**Hand-over note: single-seat electric VTOL quadcopter**

The customer runs a closed flying ground and sells short supervised flights to single pilots. He wants an open-cockpit quadcopter that he can trailer between sites.

- **Volume:** 100 a year.
- **Pilot:** 95 kg.
- **Empty mass:** 115 kg at most, the ultralight limit, with batteries.
- **Flight time:** ten minutes per charge. His chargers serve 100 V batteries, which he charges away from the aircraft and swaps between flights.
- **Lift:** at least 1.4 times take-off weight. There is no height for a parachute to open, so the aircraft must fly on after losing any one rotor, battery, supply or control channel.
- **Pad:** 3.5 m square, everything inside it. The pilot climbs in from the side.
- **Transport:** trailer 1.8 m wide, 2.1 m high and 3 m long inside. Power wiring should stay connected on the road.
- **Landing:** touch-down at 1 m/s without damage.
- **Bystanders:** blade tips guarded all round. A 200 N push on a guard must not reach the blades.
- **Weather:** flown dry, but parked in full sun and sometimes caught in a shower. The pod is glossy and dark. Lights at the nose for dusk.
- **Start and stop:** no start with anything left unsecured after transport. One action by the pilot must cut all power.
- **Price:** €60,000 ex works, with tooling for the whole aircraft under €150,000.

We build light vehicles in small series. We have plastics forming and moulding, foundry and forge partners, machining, printing, sheet metal, welding, tube work, wood and foam shops, and an electronics assembler. Composite parts are bought outside, at outside prices.

## Design

## What the brief asks in newtons and kilowatts

The parts add up to about 131 kg and the cables to 11 kg. With the pilot I size for 237 kg, or 2,325 N, although that already breaks the mass limit. Each corner gets 930 N at peak: 4 × 930 / 2,325 = 1.6 times the weight.

The load cases are peak thrust at every corner, one battery lost, and touch-down at 1 m/s.

## How many rotors at a corner

The pod is about 0.8 m wide, and the pad leaves 1.35 m on each side. Ideal hover power is T^1.5 / √(2ρA).

| At each corner | Largest guard | Ideal hover | Verdict |
|---|---|---|---|
| One rotor | 1,350 mm | 32 kW | Folded it stands about 2.2 m high; a lost rotor leaves a dead corner |
| Two side by side | 875 mm | 36 kW | Four guards in a row close the side where the pilot climbs in |
| Two stacked | 960 mm chosen | 46 kW | Keeps lift at every corner and leaves about 790 mm between front and rear guards |

I take stacked pairs with 880 mm propellers and pay for them in power. The two rotors of a pair turn opposite ways. The rear arms sit 290 mm above the front ones, so the rear discs work above the front guards.

## Motors without gears

I expect 58 kW in hover, to be tested. That is 7.25 kW a rotor at 3,850 rpm: 7,250 / 403 rad/s = 18 N m, against 19 rated. At peak, 1.6 times the torque is 29 N m at 4,900 rpm, which is the motor's limit. On these figures a direct outrunner covers both, so a reducer would only add parts. A more cautious 88 kW would mean 27 N m in hover and overload it. Peak lift would fall to 29 / 27 = 1.07 times the weight, so a rotor pair must be tested first; 88 kW would need heavier motors, rated at 27 N m and with 1.4 × 27 = 38 N m at peak, and stronger controllers, contactor boxes and packs: 88 × 1.4^1.5 / 4 = 36 kW is 360 A a pack, against 330 for the pack and 350 for its box. What these add in weight comes on top.

Each shaft runs in two sealed 6004 bearings. One is bonded and takes the thrust; the other floats on a wave washer.

## Four batteries, crossed over

Each 100 V, 1.9 kWh pack feeds an upper rotor and the lower one at the opposite corner. These turn opposite ways, so losing a pack upsets neither balance nor yaw. Six rotors give 6/8 × 3,720 = 2,790 N. Each motor then needs 18 × 8/6 = 24 N m, above its rating, so the pilot must land soon.

Flight controller, stick and lever have two channels on separate supplies.

## Getting 3.08 m into a trailer

Removable arms would mean unplugging the phases on every trip. Arms that fold upward keep them joined. Folded, the aircraft is 1.57 m wide, 2.43 m long and 730 + 19 + 598 + 480 = 1,827 mm high.

The hinge lies 598 mm from the rotor axis, and the lock pin 45 mm below the hinge. Peak thrust loads the pin with 930 × 598 / 45 = 12.4 kN; it bears 62 kN in double shear. A plunger switch feels the seated pin. The pin seats in a folded arm too, so a reed switch feels the spread lug. Both sit in the start chain.

The phases pass round a guide under the hinge pin, then lie in a loose spiral in the arm, which gives the length that folding takes.

## Frame under a pod that carries no flight load

A carbon shell that carries the load would be lighter. Bought outside, it brings large moulds and hand lay-up for every aircraft, which works against the price. I choose a welded aluminium frame under formed plastic skins.

- **Cross beams, 70 × 2 mm:** the rear rotor stands 760 mm outside the truss. 930 × 760 / 11,990 mm³ = 59 MPa in bending, or 62 with the twist from the swept arm, where welding leaves a yield of about 115. Fatigue of the welds under changing thrust is still to be worked out.
- **Arm tubes, 60 × 2 mm:** 930 × 472 / 5,114 mm³ = 86 MPa at the end of the knuckle's spigot, where the unwelded tube yields at about 240.
- **Skins:** 50 °C of sun makes 2.1 m of ABS grow about 6 mm more than the frame. Elastic tape and foam pads join them.

## Materials and processes at 100 a year

| Pieces | Material | Process | What it asks of the shape |
|---|---|---|---|
| 49 frame tubes | 6061-T6 | Sawn, welded in a jig | Flat mitres, vent holes |
| Hoop and arched rail | 6061-T6 | Mandrel-bent soft, then heat-treated | One 60 mm radius |
| Root fittings, knuckles | 7075-T6 | Milled | Open pockets; pin holes reamed in one set-up |
| Arm tubes; motor mounts | 6061-T6 | Sawn; milled | One mount half serves above and below |
| Bells; carriers | 7075-T6; 6061-T6 | Turned, milled | Round bodies with vents |
| Shafts; hinge pins | 42CrMo4; stainless 420 | Turned, ground | Plain seats |
| Guard rings | 6063-T6 | Hollow profile, rolled | Constant section, one weld |
| Ring blocks, webs | PA6-GF30 | Moulded | 2.5 mm walls, 1° draft, identical halves |
| Upper shell, tub | ABS, 4.7 and 2.5 mm | Thermoformed | Tub in three panels, so thinner sheet will form |
| Trays, panels, seat plates | 5052-H32 | Laser, brake | Straight bends |
| Cuffs, cable guides, pack shoes, hub cover | PA12 | Printed | No tools |
| Lamp lenses; housings | Resin; ABS | Printed; moulded | Straight pull for the housings |

Motor kits, propellers, controllers, packs, contactor boxes, harness and pilot's controls are bought.

## Wiring, and one button that stops it

Four speed controllers sit at the nose and four at the tail, each with its own fan. Power cables run under the cockpit floor and inside the trusses, signal looms outside them. Leads that leave the avionics panel have sealed plugs, and the hub board is covered; its varnish isn't in the model yet.

A start needs the key, all eight arm switches, the arming button and four packs cool enough for a flight. The stop button opens each pack's contactor by a contact of its own, which also stops the converter in that pack's box; the contactors alone would leave the 12 V electronics live. The hub passes the auxiliary battery for three seconds after the key is turned, to wake the converters, and from then on only while one of them runs. Nothing in the start chain can open a contactor in flight.

## Building and servicing it

1. Weld and paint the frame.
2. Fit battery tray, controllers and avionics, then footwell, seat and controls, and tie in the looms.
3. Bolt on the root fittings; bond tub, seam strips and shell.
4. Build motors and arms on the bench, then pin the arms on.
5. Slide in the packs, check every rotor's order and direction, and fit the propellers last.

Packs leave through the lower tail hatch. The front controllers come out through the cockpit once the footwell is unscrewed.

## Check against the brief

| Target | Verdict |
|---|---|
| 95 kg pilot | Included in all sums; seat and frame to be proof-loaded |
| 115 kg empty | **Missed:** about 142 kg with cables |
| Ten minutes | **Missed:** 7.6 kWh lasts 5 to 8 minutes to empty at 58 to 88 kW, so four to six in use |
| 100 V packs, swapped | Met |
| Lift 1.4 | 1.6 by calculation, 1.07 at 88 kW; thrust to be tested |
| Fly on after one failure | Without a rotor or battery 2,790 N against 2,325 N, but too little at 88 kW. A lost supply or control channel leaves the other, which can drive all eight motors. Both to be tested |
| 3.5 m pad, side entry | Size met: 3.08 × 2.71 m. Entry is through the 790 mm between the guards; the climb over the sill is to be tried |
| Trailer, wiring joined | Met: 1.57 × 1.83 × 2.43 m, in 1.8 × 2.1 × 3 m |
| 1 m/s touch-down | **Missed on paper:** loaded evenly, the pads use 28 of 30 mm but pass on 5.6 times the weight. The welds are estimated at 99 MPa for 4 g, so 5.6 would give about 139, past their yield of 115. Softer, taller pads must hold it to 4 g, which takes 1 / (2 × 9.81) m = 51 mm of stroke and lifts the sill; the front pair must be stiffer than the rear, as it stands nearer the rotors' middle and carries 540 / 740 = 73% of the weight, for which the welds must be checked |
| Guarded tips, 200 N | 15 mm gap. An end-on push takes about 2.3 mm; a sideways push is to be tested |
| Sun and showers | To be tested |
| Dusk lights | Two white and two red lamps; brightness to be tested |
| No start if unsecured | Met for the arms once their switches' leads can't be crossed with others. **Missed** for the packs' retainer and the hatches, which have no switch and need a check before flight. Each needs a single latch instead of its screws, with a switch in the start chain that only the closed latch presses |
| One action cuts all power | Met: one press opens all four contactors and stops the boxes' converters, and without them the hub drops the auxiliary battery |
| Price and tooling | Not costed; parts, shop hours and tools must be priced before release. Formed skins, sawn tube, rolled guards and identical moulded halves serve it |

More battery would buy time but add mass: ten minutes needs at least 9.7 kWh, or 43 kg of packs instead of 34. That runs them empty; with a quarter in reserve and power for the added weight it is 58 × (275 / 237)^1.5 / 6 / 0.75 = 16 kWh, or 72 kg, and lift falls to 1.38, short of 1.4. Packs of twice the size don't fit under the seat, and a 4 g landing would bring the welds to 99 × 275 / 237 = 115 MPa, their yield, so ten minutes also takes a new battery bay and a stronger frame. At 88 kW it is out of reach: 88 × (382 / 237)^1.5 / 6 / 0.75 = 40 kWh, or 179 kg of packs. Neither miss has a cheap cure, so I ask the customer: may it fly above the ultralight class, at 142 kg or more for four to six minutes or, if the rotor pair's test confirms 58 kW, at more than 180 kg for ten?

Other weak spots that stay open:
- Full thrust on one diagonal alone is estimated at 121 MPa at the arched rail's feet, above the welded yield. The flight controller must therefore keep the mean thrust of one diagonal's corners within 465 N of the other's, which still allows full thrust without a pack. With peak thrust at every corner taking about half the yield, or 58 MPa, that gives at most 121 / 2 + 58 / 2 = 90 MPa. Gussets must make the feet bear full thrust on one diagonal should that limit fail; their size has to be worked out.
- The frame's first mode is estimated at 8 Hz, which limits how sharply the controls can be tuned. The control gains must be worked out with it, and the frame stiffened if they come out too low for steady flight.
- The packs run at 145 A / 19 Ah = 7.6 C in hover and must cool between flights. A box whose pack is too hot for a flight holds the common start line low, so that none of the four can start. The temperature at which it does so is to be set by measuring how much a flight warms a pack.
- Leads of one kind fit each other's sockets, hence the check before the propellers go on. It finds crossed rotors only: a lamp switch plugged in for a lock switch could allow a start with an arm unpinned. Keyed plugs, or leads too short to cross, must prevent that.

The model that follows doesn't have the taller pads, the latches with their switches, the gussets, the keyed leads, the hub board's varnish or the flight controller's thrust limit yet. All six hold up its release, as do the sums on fatigue, control gains and price, and the rotor pair's test and the customer's answer, which decide on heavier motors and larger packs.

design.py (build123d, millimetres) builds the pieces and their assembly, and ends with product, the parts list, where each made piece names the folder of its shop programs. Its other words: bodies: what moves as one, the first standing still; joins: how the copies of a body hold; joints: a tree, each at 0 in the pose drawn; stops: copies that meet at the end of a range; followers: pushed along until they touch; cables: drawn only; order: each copy with the way it comes from, and how far; show: about six seconds of the product at work; carries: the load of its use; yearly: how many are made in a year; spec: the ratings, loads, sizes and flows of such a product; drives: what moves each axis; tools: tool points with their payload; balances: it walks, flies, swims or balances. Part 1 of 4:

FILE: design.py
"""Single-seat eVTOL quadcopter: a welded frame under a thermoformed pod, four folding arms, eight guarded rotors in coaxial pairs."""

from contextlib import contextmanager
from functools import cache
from math import atan2, copysign, cos, degrees, dist, hypot, pi, radians, sin, tan

from build123d import *

# The nose points to -y, and the pilot's left is +x.
# It has no parachute: it relies on flying on without any one rotor, pack, supply bus or control channel.

SIDES = (1, -1)
FAR = 800  # length of a cut that goes right through
LEAD_IN = 0.5  # chamfer at bores, spigots and shaft ends
BOND = 0.2  # glue lines on the skins
DRAFT, RIB_DRAFT = 1, 0.6  # of moulded walls; of ribs, bosses and cores
SLIP, PRESS = 0.05, 0.04  # play of a located or bonded seat; interference of a pressed one
PITCH = {3: 0.5, 4: 0.7, 5: 0.8, 6: 1, 8: 1.25}  # ISO 261 coarse
CLEARANCE = {3: 3.4, 4: 4.5, 5: 5.5, 6: 6.6, 8: 9}  # ISO 273 medium

# Rotor stations: half track, y, height of the arm, sweep
FRONT_STATION, REAR_STATION = (1010, -875, 440, -10), (1060, 875, 730, 20)
# Corners: station, side, hand of the upper rotor (1 turns anticlockwise from above), angles of the upper and lower blades
CORNERS = {
    "front left": (FRONT_STATION, 1, -1, (150, 33)),
    "front right": (FRONT_STATION, -1, 1, (28, 141)),
    "rear right": (REAR_STATION, -1, -1, (149, 115)),
    "rear left": (REAR_STATION, 1, 1, (22, 79)),
}
ROTOR_RATED, ROTOR_PEAK, ROTOR_RPM = 19, 29, 4900
PILOT_KG, PEAK_THRUST = 95, 930  # newtons at each corner: 1.6 times the weight with pilot and cables; it hovers at 3,850 rpm

# An arm's sizes count from its rotor axis: x outward, z from the middle of the tube. The lower half is the upper one turned over.
# Guard rings and propellers
ROTOR_Z = 80
RING_D, RING_WIDTH, RING_HEIGHT = 960, 25, 66
RING_WALL = 1
RING_LIP_R, RING_FOOT_R = 9, 4
RING_R = (RING_D - RING_WIDTH) / 2
RING_FOOT_Z = ROTOR_Z - RING_HEIGHT / 2
RING_SCREW_ANGLES = (2, 6, 20, 24)  # each side: 8 x M5, spread so that no mode of a ring lies at the rotor's or the blades' rate in flight
PROP_D, PROP_HUB_D, PROP_HUB = 880, 76, 20
PROP_CIRCLE, PROP_SCREWS = 50, 6  # hub face: 6 x M6 on a 50 circle, 20 pilot
PROP_PITCH = {"upper": 510, "lower": 580}  # the lower one works in the upper one's wake
BLADE = [(28, 40, 14), (60, 48, 12), (120, 76, 10), (200, 84, 8), (300, 68, 6), (400, 44, 4), (PROP_D / 2 - 0.5, 22, 2)]  # radius, chord, thickness
BLADE_ROOT_TWISTS = (3, 18)  # the first sections run flat into the hub
CRUSH_D, CRUSH_THICK = 72, 4
HUB_Z = ROTOR_Z - PROP_HUB / 2

# Outrunner motor, inside
SHAFT_D, BEARING_D, BEARING_WIDTH, BEARING_SHOULDER = 20, 42, 12, 27  # bearing 6004
BEARING_Z, RACEWAY = (9, 41), (1, 2.3)  # the groove in the inner ring: depth, half width
WAVE_WASHER, WAVE_SHEET = (35, 41.6, 2), 0.5  # bore, diameter and fitted height, also of the shim; 4 high when free, it preloads the bearings with 75 N
SHAFT_BORE, SHAFT_ENDS, SHAFT_COLLAR = 15, (1.5, 93), (26, 3)
SHAFT_NUT = (32, 6)  # lock nut KM4, M20 x 1
SPACER_D = 25
STATOR_BORE, STATOR_D, STATOR_Z, STATOR_STACK, STATOR_SLOTS, COIL_END = 90, 116, 21, 34, 24, 4
LEAD_X, LEAD_Z, LEAD_PITCH, LEAD_BLOCK = -56, 4.2, 8, 26  # the phases leave a potted block that reaches down through the mount
CAN_D, CAN_BORE, CAN_Z, AIR_GAP, POLES = 128, 123, (19.5, 62), 0.7, 28
BELL_Z, BELL_HUB_D, BELL_WINDOWS = (60.5, 64.5), 66, (6, 47, 20, 12)  # windows: count, radius, width, half angle
BELL_SKIRT, BELL_SKIRT_Z = 2, STATOR_Z + STATOR_STACK + 0.5  # bonded in the magnet ring
CARRIER_D, CARRIER_PILOT, CARRIER_BORE, CARRIER_WINDOWS = 94, 48, 37, (4, 33.5, 17, 24)
MOTOR_CIRCLE, MOTOR_THREAD = 80, 13  # motor base: 4 x M6 on an 80 circle
CARRIER_TOP = BEARING_Z[1] + BEARING_WIDTH

# Arm tube and the clamp that carries both motors
ARM_D, ARM_WALL = 60, 2
ARM_X = (-572, -82)
SPLIT = 0.5  # each half of a clamp stands this far off the middle
MOUNT_WIDTH, MOUNT_TOP, MOUNT_THROAT = 98, 11, 46
MOUNT_WINDOWS, MOUNT_SLOT = (4, 35.5, 15, 19), ((-52, 0), 12, 40, 5.5)  # cooling air from one motor to the other
MOUNT_CHANNEL, CHANNEL_ROOF, THROAT_END = ((-68, 0), 40, 26, 6), 8.5, -71  # the phases pass the magnet ring under a roof
MOUNT_ARCH_X, MOUNT_ARCH = (-138, -68), (33, 34, 18)  # half width, height, slant of its corners
MOUNT_SCREW_X, MOUNT_SCREW_Y = (-126, -92), 40
DOWEL_X, DOWEL, DOWEL_HOLE = -110, (6, 10), 6.1  # bonded, as a press would loosen in warm aluminium
CROSS_BOLT_X, CROSS_HOLE = (-540, -508), 6.2

# Ring block: a sleeve on the arm that flares into both rings
BLOCK_X, BLOCK_WIDTH, BLOCK_TOP, BLOCK_EDGE_R, BLOCK_CORNER_R = (-571.5, -428), 110, 54, 6, 8
BLOCK_ANGLE, BLOCK_SCOOP_R, BLOCK_FLARE_R, BLOCK_NOSE = 27, 40, 70, (96, 38)
BLOCK_WALL, BLOCK_RIB, BLOCK_COUNTERBORE, BLOCK_GRIP = 2.5, 1.5, 9.6, 3.5
BLOCK_INSIDE_R = BLOCK_WALL / 2  # inside corners of block and web
BLOCK_SCREW_X, BLOCK_SCREW_Y = (-563.5, -492), 47
BLOCK_NOTCH, RING_SCREW_GRIP = (84, 10.2), 3.5  # two ribs straddle the cross bolts' heads and level nuts, so that the block can't turn
# Ring web: it ties both rings together at their outer ends
WEB_WIDTH, WEB_ANGLE = 21, 9
WEB_SCREW_ANGLE, WEB_EAR, WEB_EAR_PITCH = 7, (18, 56), 36

# Folding joint, inside
HINGE_X, HINGE_Z, LOCK_LEVER, FOLD = -598, 19, 45, 90
HINGE_D, HINGE_BORE, HINGE_HEAD, HINGE_PLAY = 16, 12, (22, 3), 0.04
CLIP_GROOVE, CLIP = (15.2, 1.1), (21, 1)  # DIN 471 16 x 1
BUSH_D, BUSH_LENGTH, BUSH_FLANGE = 18, 12, (24, 1)
LOCK_D, LOCK_HANDLE, LOCK_COLLAR, LOCK_TIP, LOCK_PULL = 12, (24, 18), (22, 5, 2.5), 8, 110  # collar: diameter, height, chamfer
LOCK_Z = HINGE_Z - LOCK_LEVER
LUG_R, KNUCKLE_WIDTH, KNUCKLE_GAP, KNUCKLE_PLATE, KNUCKLE_BORE, KNUCKLE_SOCKET = 16, 70, 48, 8, 47, 100
KNUCKLE_RELIEF = (51, 56)  # the spigot thins toward its end, which eases the step for tube and wires
FITTING_X, FITTING_WIDTH, FITTING_Z = (-680, -576), 90, (-45, 41)
FITTING_GAP, FITTING_BASE, FITTING_CORNER_R, FITTING_EDGE = 72.4, 10, 8.5, 3
ROOT_SCREWS, ROOT_DOWELS, ROOT_PLATE, ROOT_BORE = (40, 52), 48, 12, 30  # arm root: 4 x M8
LOCK_SWITCH, LOCK_SWITCH_SCREWS, PLUNGER, PLUNGER_TRAVEL = (20, 16, 5), 9.5, (3, 3), 1.2  # on the aft cheek: the pin's collar presses the plunger only in its last 1.7
REED, MAGNET, MAGNET_SUNK, REED_GAP = (5, 25), (5, 3), 1, 1.5  # the pin presses the lock switch in a folded arm too, so a reed switch feels the spread lug
PHASE_BODY, PHASE_SOCKET, PHASE_PLUG, PHASE_NOSE, PHASE_ROW_Z = (32, 26), 24, 18, 12, 5.8  # one six-pole connector an arm, reached from under the fitting
SOCKET_FLANGE, SOCKET_SCREWS = (14, 54, 4), 44
GUIDE_R, GUIDE_WIDTH, GUIDE_WALL, GUIDE_LINER = 19, 40, 2, 12  # the phases fold round it at three diameters' radius
ROOT_X, STOP_RELIEF = FITTING_X[0] - ROOT_PLATE, 0.1  # both stops lie just past the places where the lock pin enters
CUFF = [(-768, -63, 62, -62, 76, 9), (-690, -58, 67, -72, 53, 9), (-642, -50, 66, -64, 45, 6), (-626, -48, 48, -48, 44, 5)]  # x; front, back, bottom, top, radius
CUFF_LIP, CUFF_LIP_Z, CUFF_TIP_X = [(-753, -58), (-722, 0), (-708.5, 62)], 52, -747  # an arc in plan and a cut across blunt its edge on the shell
CUFF_HEEL = [(52, -66), (68, -50), (68, -66)]  # seen along the arm: its lower aft corner is blunted too

# Pod skins. Each row is one half of a level line of the surface's cage, from the centre in front round to the centre behind.
BELT_Z, BELT_TILT = 572, 8  # the plane where shell and tub meet
SHELL_WALL, TUB_WALL = 4.7, 2.5
TUB_JOINT_Y, TUB_SIDE_X, JOINT_TAPE = -620, 268, (40, 1)  # the tub is a nose and two sides, which form from thinner sheet than one deep piece
SEAM, SEAM_WALL, SEAM_LAP = 1.5, 1.2, 12  # the band along the belt line is a profile that sits on the tub's rim and laps the shell's
SEAM_RUNS = {"nose": (-1200, -835), "side": (-705, 555), "tail": (745, 1000)}  # between the arms
# centre, hood crease, rail inside, rail outside, fender root, fender, flank, waist, hoop front, hoop ridge, hoop back, tail corner, tail
CREASES = [0, 10, 28, 48, 40, 0, 0, 0, 0, 0, 26, 0, 0]  # width of each line's blend, 0 if fully round; eased for the hot sheet
BELT_LINE = [(0, -1168), (50, -1160), (178, -1092), (300, -965), (338, -895), (408, -775), (402, -480), (392, -100), (414, 380), (462, 665), (372, 966), (186, 971), (0, 976)]
SHELL_ROWS = [
    [(0, -1146, 428), (36, -1140, 430), (170, -1074, 442), (294, -955, 472), (324, -888, 480), (387, -765, 512), (396, -480, 552), (384, -105, 600), (404, 372, 660), (448, 645, 720), (348, 938, 740), (185, 948, 742), (0, 948, 742)],
    [(0, -1070, 514), (48, -1058, 506), (156, -1000, 534), (272, -890, 575), (290, -836, 542), (314, -735, 595), (366, -490, 661), (324, -100, 664), (362, 400, 740), (420, 630, 805), (285, 868, 778), (165, 882, 782), (0, 885, 785)],
    [(0, -860, 658), (108, -830, 637), (146, -810, 658), (234, -735, 712), (256, -698, 674), (282, -620, 700), (314, -410, 756), (288, -70, 785), (322, 420, 840), (332, 600, 842), (270, 718, 822), (150, 724, 815), (0, 726, 818)],
    [(0, -690, 716), (96, -660, 740), (128, -590, 812), (200, -560, 832), (226, -530, 798), (232, -440, 818), (242, -270, 860), (252, 10, 905), (278, 410, 940), (288, 560, 948), (246, 648, 945), (140, 655, 945), (0, 658, 945)],
    [(0, -500, 740), (84, -480, 785), (114, -400, 912), (186, -375, 928), (212, -350, 900), (216, -270, 920), (224, -130, 952), (230, 90, 985), (250, 400, 1015), (256, 525, 1025), (218, 604, 1022), (125, 610, 1022), (0, 612, 1022)],
    [(0, -180, 985), (70, -165, 1005), (100, -130, 1058), (172, -110, 1066), (197, -85, 1040), (199, -30, 1050), (201, 60, 1068), (204, 195, 1085), (218, 385, 1105), (221, 486, 1112), (190, 554, 1110), (110, 560, 1110), (0, 562, 1110)],
    [(0, 205, 1218), (55, 208, 1220), (80, 215, 1241), (148, 225, 1242), (169, 238, 1218), (169, 260, 1219), (169, 287, 1220), (170, 320, 1224), (171, 370, 1228), (166, 430, 1232), (142, 482, 1234), (80, 488, 1234), (0, 490, 1234)],
    [(0, 290, 1278), (45, 290, 1278), (72, 291, 1278), (120, 295, 1278), (132, 305, 1276), (134, 320, 1277), (135, 336, 1278), (135, 352, 1280), (134, 376, 1282), (128, 414, 1285), (114, 450, 1287), (62, 456, 1288), (0, 457, 1288)],
]
CROWN_Y, CROWN_HEIGHT, CROWN_SHARES = 468, 659, (0.65, 0.3)  # the flat on top of the hoop, measured from the belt plane; a like one closes the belly
BELLY_Z = 55  # the height of the landing pads
TRANSOM_Y, TRANSOM_SLOPE = 642, 0.45  # where its plane meets the floor
FLANGE_SLOPE, BELLY_EDGE_X, TRANSOM_EDGE_X = tan(radians(1.5)), 315, 273  # inward of these edges belly and tail bulge a little, as draft
# centre, tunnel, lobe inside, lobe tip, lobe outside, arm root, flank, waist, hip, rear arm root; then the transom's half width and height
TUB_ROWS = [
    ([(0, -1146, 380), (50, -1138, 380), (176, -1072, 382), (294, -950, 392), (328, -880, 395), (396, -760, 402), (390, -475, 472), (368, -100, 526), (398, 380, 592), (450, 665, 620)], 368, 655),
    ([(0, -1000, 318), (60, -995, 318), (182, -950, 320), (276, -902, 325), (320, -842, 328), (356, -735, 328), (380, -480, 350), (378, -60, 390), (366, 330, 450), (442, 640, 480)], 364, 500),
    ([(0, -905, 200), (80, -895, 200), (198, -848, 205), (262, -842, 205), (308, -792, 205), (350, -700, 208), (372, -460, 218), (370, -100, 235), (360, 330, 260), (400, 570, 275)], 352, 280),
    ([(0, -600, 124), (125, -580, 120), (212, -680, 120), (258, -735, 104), (300, -700, 104), (338, -620, 104), (364, -400, 106), (362, -100, 110), (354, 300, 112), (362, 518, 112)], 344, 112),
    ([(0, -330, 55), (135, -330, 55), (216, -520, 55), (258, -610, 55), (294, -590, 55), (326, -530, 55), (356, -380, 55), (354, -100, 55), (347, 290, 55), (350, 500, 55)], 338, 55),
]
BELLY_LINE = [(0, -240), (140, -240), (228, -450), (256, -535), (282, -522), (300, -485), (326, -380), (324, -100), (322, 280), (322, 490), (316, 632), (158, 632), (0, 632)]
# Openings: corners with their radii, seen square to the belt plane
SIDE_WINDOW = [(202, -486, 11), (330, -470, 80), (356, -300, 500), (366, -120, 900), (392, 170, 900), (406, 410, 55), (272, 468, 160), (146, 440, 40), (174, 55, 900)]
FRONT_WINDOW = [(130, -650, 115), (106, -60, 900), (80, 400, 68)]
REAR_WINDOW = [(158, 742, 20), (138, 660, 60), (84, 583, 14)]
HEADLAMP = [(56, -1142, 4.5), (190, -1062, 220), (294, -936, 6), (212, -964, 14)]
CHIN_LAMP = [(206, -946, 11), (250, -838, 30), (302, -800, 11), (312, -858, 30), (270, -917, 90)]
ARM_NOTCHES = [[(480, -837, 12), (354, -815, 9), (381, -721, 9), (480, -739, 12)], [(520, 634, 12), (387, 590, 11), (373, 704, 11), (520, 748, 12)]]
AIR_INLET = [(110, -800, 30), (110, -660, 30)]  # in the tunnel between the chin lobes; the packs cool and vent between the sides
NOSE_NOTCH = [(480, -850, 12), (353, -828, 11), (371, -780, 120), (374, -722, 11), (480, -740, 12)]
FLANK_SCOOP, SCOOP_LEAN, SCOOP_R = [(379, 270, -210), (386, 405, -283), (423, 570, -115)], 4, 8  # its front, lower and rear corner
HATCH_Z, HATCH, HATCH_SCREWS = (228, 535), (584, 335, 0.8), (560, 220)  # two close the tail between the sides
HATCH_VENTS = (190, 10, 230, 28, 2, 6)  # slot length and width, pitches, counts

# Lamps, inside
LENS_THICK, LENS_GAP, CHAMBER_WALL, CHAMBER_DEPTH = 7, 0.2, 2.2, 260  # a lens's edge is dressed to its opening before it is bonded
CHAMBER_R = 3.5  # outside, where a housing's wall meets its floor or roof
LENS_LEVELS = {"headlamp": 4.2, "chin": -152}  # where the edge toward the belt plane is blunted
LENS_AXES = {"headlamp": (24, 78, -85), "chin": (0, 0, 90)}  # a lens's own axes are those of the printer's vat
CHAMBERS = {  # plan at the open end; level of the floor or roof; x, y and angle of the board
    "headlamp": ([(30, -1190, 10), (30, -1122, 20), (176, -915, 30), (400, -890, 10), (400, -1190, 10)], 1, (188, -1015, 40)),
    "chin": ([(186, -1040, 10), (186, -930, 60), (234, -815, 40), (290, -776, 40), (400, -776, 10), (400, -1040, 10)], -125, (262, -865, 50)),
}
LAMP_BOARD, LAMP_SCREWS, LAMP_BOSS, LAMP_WINDOW = (60, 30), 52, (8, 3), (42.5, 25)  # a board closes its window from behind, so that it can be changed
BOARD_THICK = 1.6
LAMP_BOARD_Z = -CHAMBER_WALL - BOARD_THICK

TRUSS_X = 300
KEEL, BAR, BEAM, SLIM_BAR, DEEP_BAR = (30, 1.5), (25, 1.5), (70, 2), (20, 1.5), (25, 1.5, 50)  # tubes: side, wall, and depth unless square
KEEL_Y, FLOOR_TUBE_Y = (-290, 576), (-200, 180, 555)
KEEL_TAPE, KEEL_GAP = (25, 660, 2.3), 1.5  # elastic, so that the tub can grow in the sun
KEEL_Z = BELLY_Z + TUB_WALL + KEEL_GAP + KEEL[0] / 2
DECK_Z = KEEL_Z + KEEL[0] / 2
SEAT_Z, SEAT_RAIL_X, STAY_X, STAY_LENGTH, RECLINE = 208, 225, 45, 880, 18
SEAT_SLAT_X, OUTRIGGER, OUTRIGGER_HEIGHTS = 75, 190, (230, 500)
HEEL_RAIL_X, HEEL_RAIL_END = (-150, -50, 50, 150), -592
LONGERON_END, BRACE_FOOT_Y, FRONT_STRUT_Y, NODE_GAP = 285, 235, -250, 40
FLOOR_DIAGONAL_RUN, TOP_DIAGONAL_RUN = 310, 380
VENT_D, VENT_FROM_END = 3, 50
SWITCH_LEAD_X = 240  # where a reed switch's lead leaves its beam
HOOP = (30, 2, 60, [(245, 855), (92, 402, 1253.5)])  # tube, wall, bend radius; its upright (x, top z), then its corners
RAIL = (30, 2, 60, [(146, 662), (125, -480, 842), (80, 300, 1251)])
GUSSET = 4  # the plates that are welded in
TIE_PLATE_X, TIE_PLATE_DEPTH, TIE_PLATE_RUN_ON = 12, 32, 8
RAIL_STAY_Z, RAIL_STAY_Y, RAIL_STAY_FOOT = (597, 627), -480, 42
BELT_LUG, BELT_LUG_HOLE = (60, 40), 45  # lapped on its tube over a bar's width; the bolt works in shear
PAD_D, PAD_Y, PAD_GRIP, PAD_PLATE = 60, (-200, 540), 6, 70
PAD_BULGE, PAD_TIP, PAD_HOLLOW = 72, 46, (20, 38)
SHELL_PAD, SHELL_PAD_OUT, SHELL_PADS = (16, 200, 12), 17, (0.56, 0.8)  # they bond the shell to the rail, at these shares of its long straights

SHEET, PAN_SHEET, HEAVY_SHEET, BEND_K, SHEET_CORNER_R, END_SCREW = 1.2, 1.5, 3, 0.43, 5, 20
BEND_R = {SHEET: 2.5, HEAVY_SHEET: 5}
TRAY_Y, TRAY_WIDTH, TRAY_SIDE, TRAY_RIVET_X, TRAY_RIVET_Y = (-220, 570), 502, 20, (-126, 0, 126), (-208, 555)
PACK_GUIDE, GUIDE_RIVET_PITCH, PACK_SHOE, SHOE_Y = (10, 1, 510), 420, (24, 60, 8), -80  # a square tube between two packs: side, wall, length; a shoe holds each pack's nose down
TRAY_WINDOWS = (90, ((20, 250), (290, 150), (485, 80)))  # width; middle and length of those in each pack's lane
RETAINER_WIDTH, RETAINER_FOOT, RETAINER_LIP, RETAINER_SCREW_X = 484, 40, 20, 126
RETAINER_STRIP = (470, 12, 2)
FOOTWELL_WIDTH, HEEL_Y, FOOTWELL_SCREW_X, FOOTWELL_TAB = 340, -600, (-150, 0, 150), 60
ESC_TRAY_WIDTH, ESC_TRAY_SIDE, ESC_TRAY_BOLTS = 350, 20, (40, 140, 2, 3)
PANEL, PANEL_Z, PANEL_FLANGE, PANEL_RIVETS = (625, 230), 540, 15, 160
CONSOLE, CONSOLE_Y, CONSOLE_RIVETS = (240, 100), -70, (-100, -35, 35, 100)
CONSOLE_LEGS, CONSOLE_PAD = ((65, 88), (35, 0)), (220, 22, 9)  # its outer flange is bonded to the tub, and carries the sill
CONTROL_OFFSET, SWITCH_PITCH, SWITCH_HOLE = 50, 85, 22.3  # IEC 60947-5-1 panel hole
DASH_WIDTH, DASH_LEGS, DASH_RIVETS = 110, ((32, 60), (130, 55), (90, 0)), (80, 32)
LOUVRE_Y, LOUVRE_LEAN, LOUVRE_FOOT, LOUVRE_RIVETS = 530, 12, 60, 26
LOUVRE_OUTLINE = [(262, 60, 30), (218, 290, 25), (70, 335, 40)]  # x, height along the panel, radius
LOUVRES = [[(75, 228, 6), (197, 228, 6), (192, 277, 10), (75, 314, 10)], [(75, 188, 6), (201, 188, 6), (198, 216, 6), (75, 216, 6)], [(75, 152, 6), (204, 152, 6), (202, 176, 6), (75, 176, 6)]]
LOUVRE_BELT_WAY = [(62, 14, 5), (180, 14, 5), (180, 110, 10), (62, 110, 10)]
LIGHTENING_D, LIGHTENING_PITCH = 50, 70

# Seat. The back's sizes are x, and the height along its slope.
PAN, PAN_Y, SEAT_SCREW_Y = (490, 370), -27, (-160, 90)  # seat: 4 x M8
CUSHION, CUSHION_WIDTH, CUSHION_Y, CUSHION_DRAFT, CUSHION_R = 36, 410, (-210, 128), 3, 14
BACK_OUTLINE = [(210, 8, 25), (216, 570, 70), (160, 632, 40), (66, 650, 20), (66, 735, 60), (86, 790, 80), (82, 945, 60)]
BACK_PLATE_OUTLINE = [(205, 8, 10), (255, 190, 60), (282, 500, 200), (255, 670, 90), (110, 705, 40)]
BOLSTER = [(245, 190, 22), (252, 330, 31), (262, 480, 34), (256, 590, 36), (218, 662, 40), (155, 686, 36), (112, 692, 28)]  # spine, half width
BOLSTER_HEIGHT, BOLSTER_LEVELS = 95, ((1, 0), (0.96, 0.6), (0.75, 1), (0.25, 1))
BACK_RIVETS, HEAD_RIVETS, OUTRIGGER_RIVET_X, HEAD_PLATE = (80, 360, 665), (780, 860), 185, (-70, 70, 765, 930, 25)
BELT_X, BELT_WIDTH, BELT_THICK, BELT_SLOT, BELT_END = 95, 44, 2, (60, 44), 30

# Electrics
PACK, PACK_X, PACK_PLUG, PACK_POLE = (114, 520, 84), (189, 63, -63, -189), (60, 28, 30), (12, 48)
BOX_LENGTH, BOX_SCREWS, PACK_HANDLE, THUMB_SCREW, PLUG_LEAD = 75, 80, 76, 8, 3  # the plug centres itself before its poles enter
ESC, ESC_X, ESC_OFFSET, ESC_SCREWS = (76, 130, 34), (126, 42), 130, (62, 114)
ESC_GLAND_Z, ESC_SOCKETS, ESC_WINDOW, ESC_FAN = 21, (10, 30, 6), (46, 96), (50, 50, 10)  # sockets: half pitch, offset, height
PHASE_D, POWER_D, SIGNAL_D, LINK_D = 7.5, 9, 4, 2.5  # 16 and 25 mm2 silicone wire; screened signal cable; a switch's twin lead
PHASE_LAY = (-430, -180, 21, 8)  # in an arm the phases lie in a loose spiral, which gives the 48 that a fold takes: from, to, radius, quarter turns
POWER_BUNDLE, LOOM_BUNDLE, TIE_STRAP, TIE_FOOT, TIE_HOLE = 22, 17, (4.8, 1.3), 6, 6.5
POWER_Z, RISER_TIE_Z, FLOOR_TIE_Y, LOOM_TIE_Y = 155, (250, 360), (-450, -550), (-540, -400, -270, -115, 130)
STOP_TIE_Z, RANGEFINDER_Y = 320, -140
PHASE_GROMMET, SIGNAL_GROMMET = (25, 22.6, 28.5), (12, 9.6, 15)  # snap-in bushings: hole, bore, flange
HUB_BOARD, HUB_SCREWS, STANDOFF = (190, 150), (90, 140, 3, 2), 10
HUB_PLUGS = [  # rows of sockets, named after their leads
    ("battery", "key", "pack 1", "pack 3", "pack 2", "pack 4", "arming", "lights", "lamp 1", "lamp 2"),
    ("lock 1", "reed 1", "lock 2", "reed 2", "lock 3", "reed 3", "lock 4", "reed 4", "lamp 3", "lamp 4"),
    ("controller A", "gnss 1", "stick", "lever", "gnss 2", "controller B", "radio", "range", "display"),
    ("esc 1", "esc 2", "esc 3", "esc 4", "pulses A", "pulses B", "esc 5", "esc 6", "esc 7", "esc 8"),
]
PLUG_KINDS = [  # a latching plug of its own for each pin-out, sealed (JWPF) where the lead leaves the panel: series, poles, window in the cover, leads
    ("JWPF", 2, (11, 10), ["lamp"]),
    ("JWPF", 3, (11, 12), ["key", "arming", "lights", "lock", "reed"]),
    ("JWPF", 4, (11, 14), ["esc"]),
    ("JWPF", 6, (15, 13), ["pack"]),
    ("JWPF", 8, (15, 15), ["stick", "lever", "gnss", "radio", "range", "display"]),
    ("Micro-Fit", 2, (14, 10), ["battery"]),
    ("Micro-Fit", 8, (14, 17), ["controller"]),
    ("Micro-Fit", 10, (14, 20), ["pulses"]),
]
HUB_PLUG_PITCH, HUB_PLUG_ROWS = 18, (58, -2, -22, -55)
COVER_HEIGHT, COVER_WALL, COVER_WELL, COVER_GRIP = 16, 1.5, 6.5, 6
CONTROLLER, CONTROLLER_AT, DAMPER, DAMPER_STUD = (90, 60, 24), (180, 50), (14, 12), 8
RADIO, RADIO_AT = (70, 44, 18), (180, -50)
AUX_BATTERY, AUX_BATTERY_AT = (110, 70, 40), (-190, 45)
DISPLAY, GNSS, GNSS_X, RANGEFINDER = (104, 70, 18), (54, 16), 170, (34, 44, 20)
UNIT_SCREW_INSET, UNIT_THREAD = 9, 10  # tapped holes in the backs of bought units
STICK_BASE, STICK_BODY = (66, 56, 12), (36, 36)
STICK_GRIP = [(7, 46), (19, 50), (14, 60), (17, 100), (15, 130), (19, 150, 8), (0, 156)]
LEVER_GRIP = [(6, 78), (20, 88), (20, 112, 8), (0, 112)]
MUSHROOM, BEZEL, KEY, SELECTOR = [(9, 9), (9, 20), (20, 20, 1), (20, 39, 8), (0, 39)], [(0, 9)], (22, 5, 32), (26, 7, 16)
FLUSH_BUTTON = [(11.5, 9), (11.5, 7.5), (0, 7.5)]
SWITCH_DEPTH, STOP_COLLAR = 45, (52, 42, 24)  # collar: diameter, height, finger gap
BARRIER, BARRIER_SIDE = 0.5, 88

# Standard parts: head diameter, head height, key
SCREW_HEADS = {
    "ISO4762": {5: (8.5, 5, 4), 6: (10, 6, 5), 8: (13, 8, 6)},
    "ISO7380": {3: (5.7, 1.65, 2), 4: (7.6, 2.2, 2.5), 5: (9.5, 2.75, 3), 6: (10.5, 3.3, 4), 8: (14, 4.4, 5)},
    "ISO10642": {6: (13.44, 3.72, 4)},
}
SCREWS = {  # all go in with a locking coat on the thread, and so do the threaded switches once they are set
    "Screw M3x6": ("ISO7380", 3, 6), "Screw M3x12": ("ISO7380", 3, 12), "Screw M4x10": ("ISO7380", 4, 10), "Screw M5x10": ("ISO7380", 5, 10), "Screw M5x16": ("ISO4762", 5, 16),
    "Hatch screw": ("ISO7380", 5, 16), "Motor screw": ("ISO10642", 6, 20), "Clamp screw": ("ISO4762", 6, 20), "Propeller screw": ("ISO7380", 6, 35),
    "Cross bolt": ("ISO4762", 6, 70), "Root screw": ("ISO4762", 8, 25), "Seat screw": ("ISO7380", 8, 20), "Pad screw": ("ISO7380", 8, 30),
}
RIVET_NUTS = {5: (7, 10, 1, 5.5), 8: (11, 16, 1.5, 8)}  # hole, head, head height, thread length
RIVET_D, RIVET_HOLE = 4.8, 4.9
RIVETS = {"Rivet": SHEET + BAR[1], "Console rivet": HEAVY_SHEET + BAR[1], "Dash rivet": HEAVY_SHEET + BEAM[1]}  # grips
NUTS = {4: (7, 5), 5: (8, 6.2), 6: (10, 7), 8: (13, 9.2)}  # ISO 10511: across flats, height
INSERT, CLINCH_HOLE = 4, 8.7  # length of an M3 heat-set insert; hole of an M6 clinch nut


# Features that many pieces share
UP, DOWN = (Align.CENTER, Align.CENTER, Align.MIN), (Align.CENTER, Align.CENTER, Align.MAX)
OVER = Rot(180, 0, 0)


def outline(corners, mirrored=False):
    """A face through corners (u, v, radius); mirrored adds their images across u = 0."""
    corners = [(*c, 0)[:3] for c in corners]
    corners += [(-u, v, r) for u, v, r in corners[::-1] if u and mirrored]
    if sum(a[0] * b[1] - a[1] * b[0] for a, b in zip(corners, corners[1:] + corners[:1])) < 0:
        corners.reverse()
    with BuildSketch(mode=Mode.PRIVATE) as shape:
        Polygon(*(c[:2] for c in corners), align=None)
        for u, v, r in corners:
            if r:
                fillet(shape.vertices().sort_by_distance((u, v, 0))[0], r)
    return shape.face()


def sided(corners, side):
    return [(side * u, *rest) for u, *rest in corners]


def prism(face, low, high, plane=Plane.XY):
    return Solid.extrude(plane.offset(low) * face, plane.z_dir * (high - low))


def drafted(face, start, end, draft=DRAFT):
    """A prism that narrows on its way from one height to another."""
    return Solid.extrude_taper(Pos(0, 0, start) * (face if end > start else -face), (0, 0, end - start), draft)


def cones(d, points, start, end, mode=Mode.ADD):
    """Bosses or cores, d across at one height and widening toward another."""
    with Locations(*points):
        add(turned([(0, start), (d / 2, start), (d / 2 + abs(end - start) * tan(radians(RIB_DRAFT)), end), (0, end)]), mode=mode)


def grid(pitch_x, pitch_y, count_x=2, count_y=2, at=(0, 0)):
    return [(at[0] + pitch_x * (i - (count_x - 1) / 2), at[1] + pitch_y * (j - (count_y - 1) / 2)) for i in range(count_x) for j in range(count_y)]


def polar(radius, angle):
    return radius * cos(radians(angle)), radius * sin(radians(angle))


def bolt_circle(d, count, first=0):
    return [polar(d / 2, first + 360 * k / count) for k in range(count)]


def chamfered(corners):
    """A profile's corners (r, z, chamfer) as plain points."""
    points = []
    for k, (r, z, *width) in enumerate(corners):
        others = (corners[k - 1][:2], corners[(k + 1) % len(corners)][:2])
        points += [(r + (u - r) * width[0] / dist((r, z), (u, v)), z + (v - z) * width[0] / dist((r, z), (u, v))) for u, v in others] if width else [(r, z)]
    return points


def turned(corners):
    """The solid that a profile (r, z, chamfer) gives about z."""
    with BuildPart(mode=Mode.PRIVATE) as body:
        revolve(Plane.XZ * outline(chamfered(corners)), Axis.Z)
    return body.part


def holes(d, points, low=-FAR, high=FAR, plane=Plane.XY):
    with Locations(*(plane.location * Pos(u, v, low) for u, v in points)):
        Cylinder(d / 2, high - low, align=UP, mode=Mode.SUBTRACT)


def countersinks(d, points, level, facing=1, plane=Plane.XY):
    """90 degree cones, d across at a face that looks along the plane's normal (1) or against it (-1)."""
    with Locations(*(plane.location * Pos(u, v, level) * Rot(90 + 90 * facing, 0, 0) for u, v in points)):
        Cone(d / 2, 0, d / 2, align=UP, mode=Mode.SUBTRACT)


def creases(body, above):
    """The edges over a height at which two faces meet at an angle."""
    sides = {}
    for face in body.faces():
        for edge in face.edges():
            sides.setdefault(edge, []).append(face.normal_at(edge @ 0.5))
    return [edge for edge, normals in sides.items() if (edge @ 0.5).Z > above and normals[0].get_angle(normals[-1]) > 20]


def kidney(count, radius, width, half_angle):
    with BuildSketch(mode=Mode.PRIVATE) as window:
        SlotArc(Edge.make_three_point_arc(*(polar(radius, a) for a in (-half_angle, 0, half_angle))), width)
    return window.face()


CENTRE = [(0, 0)]
PROP_HOLES, MOTOR_HOLES = bolt_circle(PROP_CIRCLE, PROP_SCREWS, 30), bolt_circle(MOTOR_CIRCLE, 4, 45)


# Pod
BELT = Plane((0, 0, BELT_Z), x_dir=(1, 0, 0), z_dir=(0, -sin(radians(BELT_TILT)), cos(radians(BELT_TILT))))
SKINS = {"chin": BELT.location, "headlamp": BELT.offset(SEAM).location}  # the tub and the shell, by their lamps
FLOOR = BELT.location.inverse()  # as the tub sees it


def cage_ring(half, softness):
    """A whole level line of the cage from its half, with two more points beside each crease."""
    ring = half + [Vector(-p.X, p.Y, p.Z) for p in half[-2:0:-1]]
    cage, widths = [], [width * softness for width in CREASES]
    for k, (p, width) in enumerate(zip(ring, widths + widths[-2:0:-1])):
        before, after = (p + (q - p) * (width / hypot((q - p).length, 3 * width)) for q in (ring[k - 1], ring[(k + 1) % len(ring)]))
        cage += [before, p, after] if width else [p]
    return cage


def shell_cage():
    rows = [[Vector(x, y, 0) for x, y in BELT_LINE], *([BELT.to_local_coords(Vector(p)) for p in row] for row in SHELL_ROWS)]
    rows += [[Vector(p.X * share, CROWN_Y + (p.Y - CROWN_Y) * share, CROWN_HEIGHT) for p in rows[-1]] for share in CROWN_SHARES]
    return [cage_ring(row, max(5 - 2 * k, 1)) for k, row in enumerate(rows)]


def tub_cage():
    rows = [row + [(x, TRANSOM_Y + TRANSOM_SLOPE * z + FLANGE_SLOPE * (TRANSOM_EDGE_X - x), z) for x in (half, half / 2, 0)] for row, half, z in TUB_ROWS]
    rows[-1:] = [[(x, y, BELLY_Z - FLANGE_SLOPE * (BELLY_EDGE_X - x)) for x, y, *_ in row] for row in (rows[-1], BELLY_LINE)]
    rows += [[(x * share, CROWN_Y + (y - CROWN_Y) * share, BELLY_Z - FLANGE_SLOPE * BELLY_EDGE_X * (1 - CROWN_SHARES[0])) for x, y in BELLY_LINE] for share in CROWN_SHARES]
    rows = [[BELT.to_local_coords(Vector(p)) for p in row] for row in rows]
    return [cage_ring(row, 5)[::-1] for row in ([Vector(x, y, 0) for x, y in BELT_LINE], *rows)]


def span(a, b, c, d):
    """The Bezier points of the arc that four cage points in a row give."""
    return [(a + b * 4 + c) / 6, (b * 2 + c) / 3, (b + c * 2) / 3, (b + c * 4 + d) / 6]


def arc_through(a, b, c, d):
    """The Bezier points of the arc through four evenly spaced points."""
    return [a, (b * 18 + d * 2 - a * 5 - c * 9) / 6, (c * 18 + a * 2 - d * 5 - b * 9) / 6, d]


def sunk(net, depth, at_rim):
    """The net of the patch that lies depth under a patch. The rim stays in its plane."""
    patch = Face.make_bezier_surface(net)

    def under(u, v):
        n = patch.normal_at(u, v)
        return patch.position_at(u, v) - (n * v + Vector(n.X, n.Y) * ((1 - v) / (1 - n.Z ** 2)) if at_rim else n) * depth

    lines = [arc_through(*(under(u / 3, v / 3) for u in range(4))) for v in range(4)]
    return [arc_through(*line) for line in zip(*lines)]


@cache
def bands(cage, depth):
    """The smooth cubic surface of a cage, or that at a depth under it, as bands of Bezier nets from the rim on."""
    rows = cage()
    rows = [[a * 2 - b for a, b in zip(rows[0], rows[1])], *rows, [a * 2 - b for a, b in zip(rows[-1], rows[-2])]]
    arcs = [[span(*(row[k - j] for j in (3, 2, 1, 0))) for k in range(len(row))] for row in rows]
    nets = [[[span(*line) for line in zip(*four)] for four in zip(*arcs[i:i + 4])] for i in range(len(rows) - 3)]
    return [[sunk(net, depth, band is nets[0]) for net in band] for band in nets] if depth else nets


def surface(cage, depth):
    """The patches with the flat that closes them, and their rim."""
    nets = bands(cage, depth)
    rim, end = (Wire([Edge.make_bezier(*(line[i] for line in net)) for net in nets[i]]) for i in (0, -1))
    return [*(Face.make_bezier_surface(net) for band in nets for net in band), Face(end)], rim


@cache
def skin(cage, outer=0, inner=None):
    """The wall between two depths under a cage's surface, or with no inner depth all that lies inside."""
    faces, rim = surface(cage, outer)
    if inner is None:
        return Solid(Shell([*faces, Face(rim)]))
    lining, mouth = surface(cage, inner)
    return Solid(Shell([*faces, *lining, Face(rim, [mouth])]))


def transom(z):
    """The tail's plane at a height, facing out."""
    return Plane((0, TRANSOM_Y + TRANSOM_SLOPE * z, z), x_dir=(-1, 0, 0), z_dir=(0, 1, -TRANSOM_SLOPE))


PADS = [(side * TRUSS_X, y) for side in SIDES for y in PAD_Y]
HATCH_NUTS = [transom(z).location * Pos(p) for z in HATCH_Z for p in grid(*HATCH_SCREWS)]


def shell_openings():
    return [outline(FRONT_WINDOW, True), outline(REAR_WINDOW, True), *(outline(sided(corners, side)) for corners in (SIDE_WINDOW, *ARM_NOTCHES, HEADLAMP) for side in SIDES)]


def nose_openings():
    return [outline(AIR_INLET, True), *(outline(sided(corners, side)) for corners in (CHIN_LAMP, NOSE_NOTCH) for side in SIDES)]


def flank_scoop(depth=0):
    """What is taken out of the tub's side, at a depth under the scoop's faces: two facets under a slanting ledge."""
    front, low, rear = map(Vector, FLANK_SCOOP)
    up, out = Vector(-tan(radians(SCOOP_LEAN)), 0, 1), Vector(60, 0, 0)
    floor = [p + up * (low.Z - 40 - p.Z) - (depth, 0, 0) for p in (front + (front - low) * 0.4, low, rear + (rear - low) * 0.4)]
    ledge = Plane(front, z_dir=(rear - front).cross(Vector(1, 0, 1.2))).offset(-depth)
    scoop = Solid.extrude(Face(Wire.make_polygon([*floor, floor[2] + out, floor[0] + out])), up * -low.Z).split(ledge)
    deepest = Axis(floor[1], up).intersect(ledge)
    return scoop.fillet(SCOOP_R + depth, scoop.edges().sort_by_distance(deepest)[:3])


def make_upper_shell():
    with BuildPart() as shell:
        add(skin(shell_cage, 0, SHELL_WALL))
        add([prism(face, -FAR, FAR) for face in shell_openings()], mode=Mode.SUBTRACT)
    return shell.part


def tub_stretch(inner_x, front_y, rear_y):
    return prism(oblong(inner_x, FAR, front_y, rear_y, 0), -FAR, FAR)


def make_tub_nose():
    with BuildPart() as nose:
        add(skin(tub_cage, 0, TUB_WALL))
        add(tub_stretch(-FAR, TUB_JOINT_Y - FAR, TUB_JOINT_Y - BOND), mode=Mode.INTERSECT)
        add([prism(face, -FAR, FAR) for face in nose_openings()], mode=Mode.SUBTRACT)
    return nose.part


def tub_side_holes(side):
    """Mouth and diameter of the holes for hatch nuts and pads."""
    mouths = [(nut, RIVET_NUTS[5][0]) for nut in HATCH_NUTS] + [(Pos(*p, BELLY_Z) * OVER, RIVET_NUTS[8][1] + 1) for p in PADS]
    return [(Plane(FLOOR * mouth), d) for mouth, d in mouths if mouth.position.X * side > 0]


@cache
def make_left_tub_side():
    with BuildPart() as panel:
        add(skin(tub_cage, 0, TUB_WALL))
        add(tub_stretch(TUB_SIDE_X, TUB_JOINT_Y, 2 * FAR), mode=Mode.INTERSECT)
        add(flank_scoop(TUB_WALL) & skin(tub_cage, TUB_WALL / 2))
        add(flank_scoop(), mode=Mode.SUBTRACT)
        for mouth, d in tub_side_holes(1):
            holes(d, CENTRE, -2 * TUB_WALL, TUB_WALL, mouth)
    return panel.part


def make_right_tub_side():
    return mirror(make_left_tub_side(), Plane.YZ)


@cache
def make_left_joint_tape():
    """It backs the joint of nose and side, which is filled before they are painted."""
    width, thick = JOINT_TAPE
    with BuildPart() as tape:
        add(skin(tub_cage, TUB_WALL + SLIP, TUB_WALL + SLIP + thick))
        add(prism(oblong(TUB_SIDE_X, FAR, TUB_JOINT_Y - width / 2, TUB_JOINT_Y + width / 2, 0), -FAR, -SEAM_LAP - SEAM), mode=Mode.INTERSECT)
    return tape.part


def make_right_joint_tape():
    return mirror(make_left_joint_tape(), Plane.YZ)


def rim_normals(cage):
    """Four points of each arc of a skin's rim, with the skin's normal at each."""
    patches = map(Face.make_bezier_surface, bands(cage, 0)[0])
    return [[(patch.position_at(u / 3, 0), patch.normal_at(u / 3, 0)) for u in range(4)] for patch in patches]


def seam_section(at, shell, tub):
    """The corners of the seam profile at a point of the rim, from the normals of both skins."""
    out, up, glue = Vector(tub.X, tub.Y).normalized(), Vector(0, 0, 1), (SEAM - SEAM_WALL) / 2
    rise, fall = ((up - n * n.Z).normalized() * (way * SEAM_LAP) for n, way in zip((shell, tub), SIDES))
    over, under, inside = at + out * glue + up * (SEAM - glue), at + (out + up) * glue, at - out * ((TUB_WALL + glue) / out.dot(tub)) + up * glue
    outer = [over, over + rise, over + rise + shell * SEAM_WALL, over + shell * SEAM_WALL, under + tub * SEAM_WALL, under + fall + tub * SEAM_WALL, under + fall, under]
    return outer + [inside, inside + fall, inside + fall - tub * SEAM_WALL, inside - out * (SEAM_WALL / out.dot(tub)) + up * SEAM_WALL]


@cache
def seam_ring():
    tub = [pair for arc in rim_normals(tub_cage) for pair in arc]
    faces = []
    for arc in rim_normals(shell_cage):
        sections = [seam_section(at, normal, min(tub, key=lambda pair: (pair[0] - at).length)[1]) for at, normal in arc]
        edges = [arc_through(*corner) for corner in zip(*sections)]
        faces += [Face.make_bezier_surface([a, b]) for a, b in zip(edges, edges[1:] + edges[:1])]
    return Solid(Shell(faces))


@cache
def make_seam_strip(run):
    with BuildPart() as strip:
        add(seam_ring())
        add(prism(oblong(0 if run == "side" else -FAR, FAR, *SEAM_RUNS[run], 0), -FAR, FAR), mode=Mode.INTERSECT)
    return strip.part


def make_right_seam_strip():
    return mirror(make_seam_strip("side"), Plane.YZ)


def lens(kind, cage, corners):
    own, level = Rot(*LENS_AXES[kind]).inverse(), LENS_LEVELS[kind]
    with BuildPart() as pane:
        add(own * skin(cage, 0, LENS_THICK))
        add(own * prism(Face(outline(corners).outer_wire().offset_2d(-LENS_GAP)), level, copysign(FAR, level)), mode=Mode.INTERSECT)
    return pane.part


@cache
def make_left_headlamp_lens():
    return lens("headlamp", shell_cage, HEADLAMP)


def make_right_headlamp_lens():
    return mirror(make_left_headlamp_lens(), Plane.YZ)


@cache
def make_left_chin_lens():
    return lens("chin", tub_cage, CHIN_LAMP)


def make_right_chin_lens():
    return mirror(make_left_chin_lens(), Plane.YZ)


def lamp_seat(kind, side=1):
    """The inside of a lamp chamber's floor or roof, at the middle of the board's window."""
    _, level, (x, y, angle) = CHAMBERS[kind]
    way = copysign(1, level)
    return Plane((side * x, y, level + way * CHAMBER_WALL), x_dir=polar(1, side * angle), z_dir=(0, 0, way))


def chamber_body(kind, depth=0):
    plan, level, _ = CHAMBERS[kind]
    way = copysign(1, level)
    face = Face(outline(plan).outer_wire().offset_2d(-depth)) if depth else outline(plan)
    body = drafted(face, level + way * CHAMBER_DEPTH, level + way * depth)
    return body.fillet(CHAMBER_R - depth, body.faces().sort_by(Axis((0, 0, 0), (0, 0, way)))[0].edges())


def open_chamber(kind):
    """A floor or roof with its walls and the board's bosses, before it is trimmed to the skin."""
    seat, screws = lamp_seat(kind), grid(LAMP_SCREWS, 0, 2, 1)
    with BuildPart(mode=Mode.PRIVATE) as housing:
        add(chamber_body(kind))
        add(chamber_body(kind, CHAMBER_WALL), mode=Mode.SUBTRACT)
        with Locations(seat):
            cones(LAMP_BOSS[0], screws, LAMP_BOSS[1], 0)
            Box(*LAMP_WINDOW, 3 * CHAMBER_WALL, mode=Mode.SUBTRACT)
        holes(4, screws, -CHAMBER_WALL, LAMP_BOSS[1], seat)
    return housing.part


def chamber(kind, cage, wall):
    """It is bonded to the inside of a skin, round a lens."""
    with BuildPart() as housing:
        add(open_chamber(kind))
        add(skin(cage, wall + BOND), mode=Mode.INTERSECT)
    return housing.part


@cache
def make_left_headlamp_housing():
    return chamber("headlamp", shell_cage, SHELL_WALL)


def make_right_headlamp_housing():
    return mirror(make_left_headlamp_housing(), Plane.YZ)


@cache
def make_left_chin_housing():
    return chamber("chin", tub_cage, TUB_WALL)


def make_right_chin_housing():
    return mirror(make_left_chin_housing(), Plane.YZ)


# Motor
def carrier_profile():
    foot, seats = BEARING_Z[0], (BEARING_Z[0] + BEARING_WIDTH + WAVE_WASHER[2], BEARING_Z[1] - WAVE_WASHER[2])
    pilot, seat, bearing = (CARRIER_PILOT - SLIP) / 2, (STATOR_BORE - SLIP) / 2, (BEARING_D + PRESS / 2) / 2  # bearing seats H7
    outside = [(pilot, foot, LEAD_IN), (pilot, MOUNT_TOP), (CARRIER_D / 2, MOUNT_TOP, LEAD_IN), (CARRIER_D / 2, STATOR_Z), (seat, STATOR_Z), (seat, CARRIER_TOP, LEAD_IN)]
    return outside + [(bearing, CARRIER_TOP, LEAD_IN), (bearing, seats[1]), (CARRIER_BORE / 2, seats[1]), (CARRIER_BORE / 2, seats[0]), (bearing, seats[0]), (bearing, foot, LEAD_IN)]


def make_stator_carrier():
    with BuildPart() as carrier:
        add(turned(carrier_profile()))
        with PolarLocations(0, CARRIER_WINDOWS[0]):
            add(prism(kidney(*CARRIER_WINDOWS), 0, FAR), mode=Mode.SUBTRACT)
        holes(6, MOTOR_HOLES, MOUNT_TOP, MOUNT_TOP + MOTOR_THREAD)
        holes(6 - PITCH[6], MOTOR_HOLES, MOUNT_TOP, MOUNT_TOP + MOTOR_THREAD + 2 * PITCH[6])
    return carrier.part


def bell_profile():
    """As turned; the recess for the coil ends is milled."""
    hub, spigot, boss, collar = BELL_HUB_D / 2, (CAN_BORE - SLIP) / 2, BEARING_SHOULDER / 2, SHAFT_COLLAR[0] / 2 + 0.5
    floor = HUB_Z - SHAFT_COLLAR[1] - 0.2
    outside = [(boss, CARRIER_TOP, LEAD_IN), (boss, BELL_SKIRT_Z), (spigot, BELL_SKIRT_Z, LEAD_IN), (spigot, CAN_Z[1]), (CAN_D / 2, CAN_Z[1]), (CAN_D / 2, BELL_Z[1], 1), (hub, BELL_Z[1]), (hub, HUB_Z, LEAD_IN)]
    return outside + [(collar, HUB_Z, LEAD_IN), (collar, floor), ((SHAFT_D - PRESS) / 2, floor, LEAD_IN), ((SHAFT_D - PRESS) / 2, CARRIER_TOP)]


def make_rotor_bell():
    with BuildPart() as bell:
        add(turned(bell_profile()))
        with BuildSketch():
            Circle(CAN_BORE / 2 - BELL_SKIRT)
            Circle(BEARING_SHOULDER / 2, mode=Mode.SUBTRACT)
        extrude(amount=BELL_Z[0], mode=Mode.SUBTRACT)
        with PolarLocations(0, BELL_WINDOWS[0]):
            add(prism(kidney(*BELL_WINDOWS), 0, FAR), mode=Mode.SUBTRACT)
        holes(6, PROP_HOLES)
    return bell.part

def shaft_profile():
    (foot, top), under = SHAFT_ENDS, HUB_Z - SHAFT_COLLAR[1] - 0.2
    seat, pilot, collar = SHAFT_D / 2, (SHAFT_D - SLIP) / 2, SHAFT_COLLAR[0] / 2  # bearing seats k5
    outside = [(seat, foot, 1), (seat, under), (collar, under), (collar, under + SHAFT_COLLAR[1]), (pilot, under + SHAFT_COLLAR[1]), (pilot, top, 1)]
    return outside + [(SHAFT_BORE / 2, top), (SHAFT_BORE / 2, foot)]


def make_rotor_shaft():
    return turned(shaft_profile())


def spacer_profile():
    low, high, bore = BEARING_Z[0] + BEARING_WIDTH, BEARING_Z[1], SHAFT_D / 2 + 0.1
    return [(SPACER_D / 2, low), (SPACER_D / 2, high), (bore, high, LEAD_IN), (bore, low)]


def make_bearing_spacer():
    """The lock nut clamps both inner rings on it."""
    return turned(spacer_profile())


def bearing_shim_flat():
    bore, d, thick = WAVE_WASHER
    return blank(Face(Wire.make_circle(d / 2)), [(bore, CENTRE)]), thick


def make_bearing_shim():
    return folded(*bearing_shim_flat())


def crush_profile():
    bore = SHAFT_D / 2
    return [(CRUSH_D / 2, 0), (CRUSH_D / 2, CRUSH_THICK, LEAD_IN), (bore, CRUSH_THICK), (bore, 0, LEAD_IN)]


def make_crush_plate():
    with BuildPart() as plate:
        add(turned(crush_profile()))
        holes(CLEARANCE[6], PROP_HOLES)
    return plate.part


def make_stator():
    yoke, tips = STATOR_BORE / 2 + 3, STATOR_D / 2 - 1.5
    with BuildPart() as stator:
        with BuildSketch(Plane.XY.offset(STATOR_Z)):
            Circle(STATOR_D / 2)
            Circle(STATOR_BORE / 2, mode=Mode.SUBTRACT)
            with PolarLocations(STATOR_D / 2, STATOR_SLOTS, 180 / STATOR_SLOTS):
                Rectangle(STATOR_D - 2 * yoke, 1.5, mode=Mode.SUBTRACT)
        extrude(amount=STATOR_STACK)
        countersinks(STATOR_BORE + 2 * LEAD_IN, CENTRE, STATOR_Z, -1)
        with BuildSketch(Plane.YZ.offset(yoke), mode=Mode.PRIVATE) as coil:
            with Locations((0, STATOR_Z + STATOR_STACK / 2)):
                RectangleRounded(10, STATOR_STACK + 2 * COIL_END, COIL_END - 0.5)
        with PolarLocations(0, STATOR_SLOTS):
            add(Solid.extrude(coil.sketch.face(), (tips - yoke, 0, 0)))
        add(prism(oblong(LEAD_X, -yoke, -LEAD_BLOCK / 2, LEAD_BLOCK / 2, 0), SPLIT, STATOR_Z - 1))
    return stator.part


def make_magnet_ring():
    face = STATOR_D / 2 + AIR_GAP
    with BuildPart() as can:
        add(turned([(CAN_D / 2, CAN_Z[0]), (CAN_D / 2, CAN_Z[1]), (CAN_BORE / 2, CAN_Z[1], 0.3), (CAN_BORE / 2, CAN_Z[0])]))
        with BuildSketch(Plane.XY.offset(STATOR_Z)):
            with PolarLocations(face + 1.5, POLES):
                Rectangle(3, 10.5)
        extrude(amount=STATOR_STACK)
    return can.part


def make_propeller(hand, level):
    twists = [*BLADE_ROOT_TWISTS, *(degrees(atan2(PROP_PITCH[level], 2 * pi * radius)) for radius, *_ in BLADE[len(BLADE_ROOT_TWISTS):])]
    with BuildPart() as blade:
        for (radius, chord, thick), twist in zip(BLADE, twists):
            with BuildSketch(Plane.YZ.offset(radius).rotated((hand * twist, 0, 0))):
                with BuildLine():
                    nose, tail = (hand * chord / 2, 0), -hand * chord / 2
                    Bezier(nose, (nose[0], 0.8 * thick), (0, 0.9 * thick), (tail, 0.05 * thick))
                    Bezier(nose, (nose[0], -0.6 * thick), (0, -0.4 * thick), (tail, -0.05 * thick))
                    Line((tail, 0.05 * thick), (tail, -0.05 * thick))
                make_face()
        loft()
    with BuildPart() as propeller:
        Cylinder(PROP_HUB_D / 2, PROP_HUB, rotation=(0, 0, 90))
        with PolarLocations(0, 2):
            add(blade.part)
        holes(SHAFT_D, CENTRE)
        holes(CLEARANCE[6], PROP_HOLES)
    return propeller.part


# Arm
def mount_plan():
    r = MOUNT_WIDTH / 2
    with BuildSketch(mode=Mode.PRIVATE) as plan:
        Circle(r)
        add(outline([(0, r), (MOUNT_ARCH_X[0], r, 6), (MOUNT_ARCH_X[0], -r, 6), (0, -r)]))
    return plan.face()


def make_motor_mount():
    """One half of the clamp at the arm's tip, with the seat of one motor."""
    with BuildPart() as mount:
        add(prism(mount_plan(), SPLIT, MOUNT_TOP))
        add(prism(outline(chamfered([(MOUNT_ARCH[0], SPLIT), MOUNT_ARCH, (0, MOUNT_ARCH[1])])[:-1], True), *MOUNT_ARCH_X, Plane.YZ))
        holes(ARM_D, CENTRE, -FAR, ARM_X[1], Plane.YZ)
        holes(MOUNT_THROAT, CENTRE, -FAR, THROAT_END, Plane.YZ)
        holes(CARRIER_PILOT, CENTRE)
        with PolarLocations(0, MOUNT_WINDOWS[0]):
            add(prism(kidney(*MOUNT_WINDOWS), 0, FAR), mode=Mode.SUBTRACT)
        add([prism(window(*MOUNT_SLOT), 0, FAR), prism(window(*MOUNT_CHANNEL), 0, CHANNEL_ROOF)], mode=Mode.SUBTRACT)
        countersinks(CARRIER_PILOT + 2 * LEAD_IN, CENTRE, MOUNT_TOP)
        holes(CLEARANCE[6], MOTOR_HOLES + [(x, MOUNT_SCREW_Y) for x in MOUNT_SCREW_X])
        countersinks(SCREW_HEADS["ISO10642"][6][0], MOTOR_HOLES, SPLIT, -1)
        holes(6, [(x, -MOUNT_SCREW_Y) for x in MOUNT_SCREW_X])
        holes(DOWEL_HOLE, [(DOWEL_X, 0)])
    return mount.part


def make_arm_tube():
    with BuildPart() as tube:
        with BuildSketch(Plane.YZ.offset(ARM_X[0])):
            Circle(ARM_D / 2)
            Circle(ARM_D / 2 - ARM_WALL, mode=Mode.SUBTRACT)
        extrude(amount=ARM_X[1] - ARM_X[0])
        holes(CROSS_HOLE, [(x, 0) for x in CROSS_BOLT_X], plane=Plane.XZ)
        holes(DOWEL_HOLE, [(DOWEL_X, 0)])
    return tube.part


HINGE, LOCK, STOW = (HINGE_X, HINGE_Z), (HINGE_X, LOCK_Z), (HINGE_X - LOCK_LEVER, HINGE_Z)
ROOF_Z, ROOF_EDGE_X = HINGE_Z + LUG_R + STOP_RELIEF, HINGE_X - LUG_R - STOP_RELIEF
LUG_TIP_X, REED_AT = STOW[0] - LUG_R, ((KNUCKLE_GAP + KNUCKLE_WIDTH) / 4, HINGE_Z - 3)
SPIGOT_D = ARM_D - 2 * ARM_WALL - 0.3  # bonded in the tube's raw bore
PLUNGER_TIP_X = HINGE_X - LOCK_COLLAR[0] / 2
LOCK_SWITCH_BACK = PLUNGER_TIP_X - PLUNGER[1] - LOCK_SWITCH[0]
LOCK_SWITCH_HOLES, SOCKET_HOLES = grid(0, LOCK_SWITCH_SCREWS, 1, 2, (LOCK_SWITCH_BACK + LOCK_SWITCH[0] / 2, LOCK_Z)), grid(0, SOCKET_SCREWS, 1, 2)


def knuckle_side(run_on=0):
    top, bottom, slant = HINGE_Z + LUG_R, LOCK_Z - LUG_R, tan(radians(22.5))
    return outline([(ARM_X[0] + run_on, top), (STOW[0] - LUG_R / slant, top, LUG_R), (HINGE_X - LUG_R * slant, bottom, LUG_R), (ARM_X[0] + run_on, bottom)])
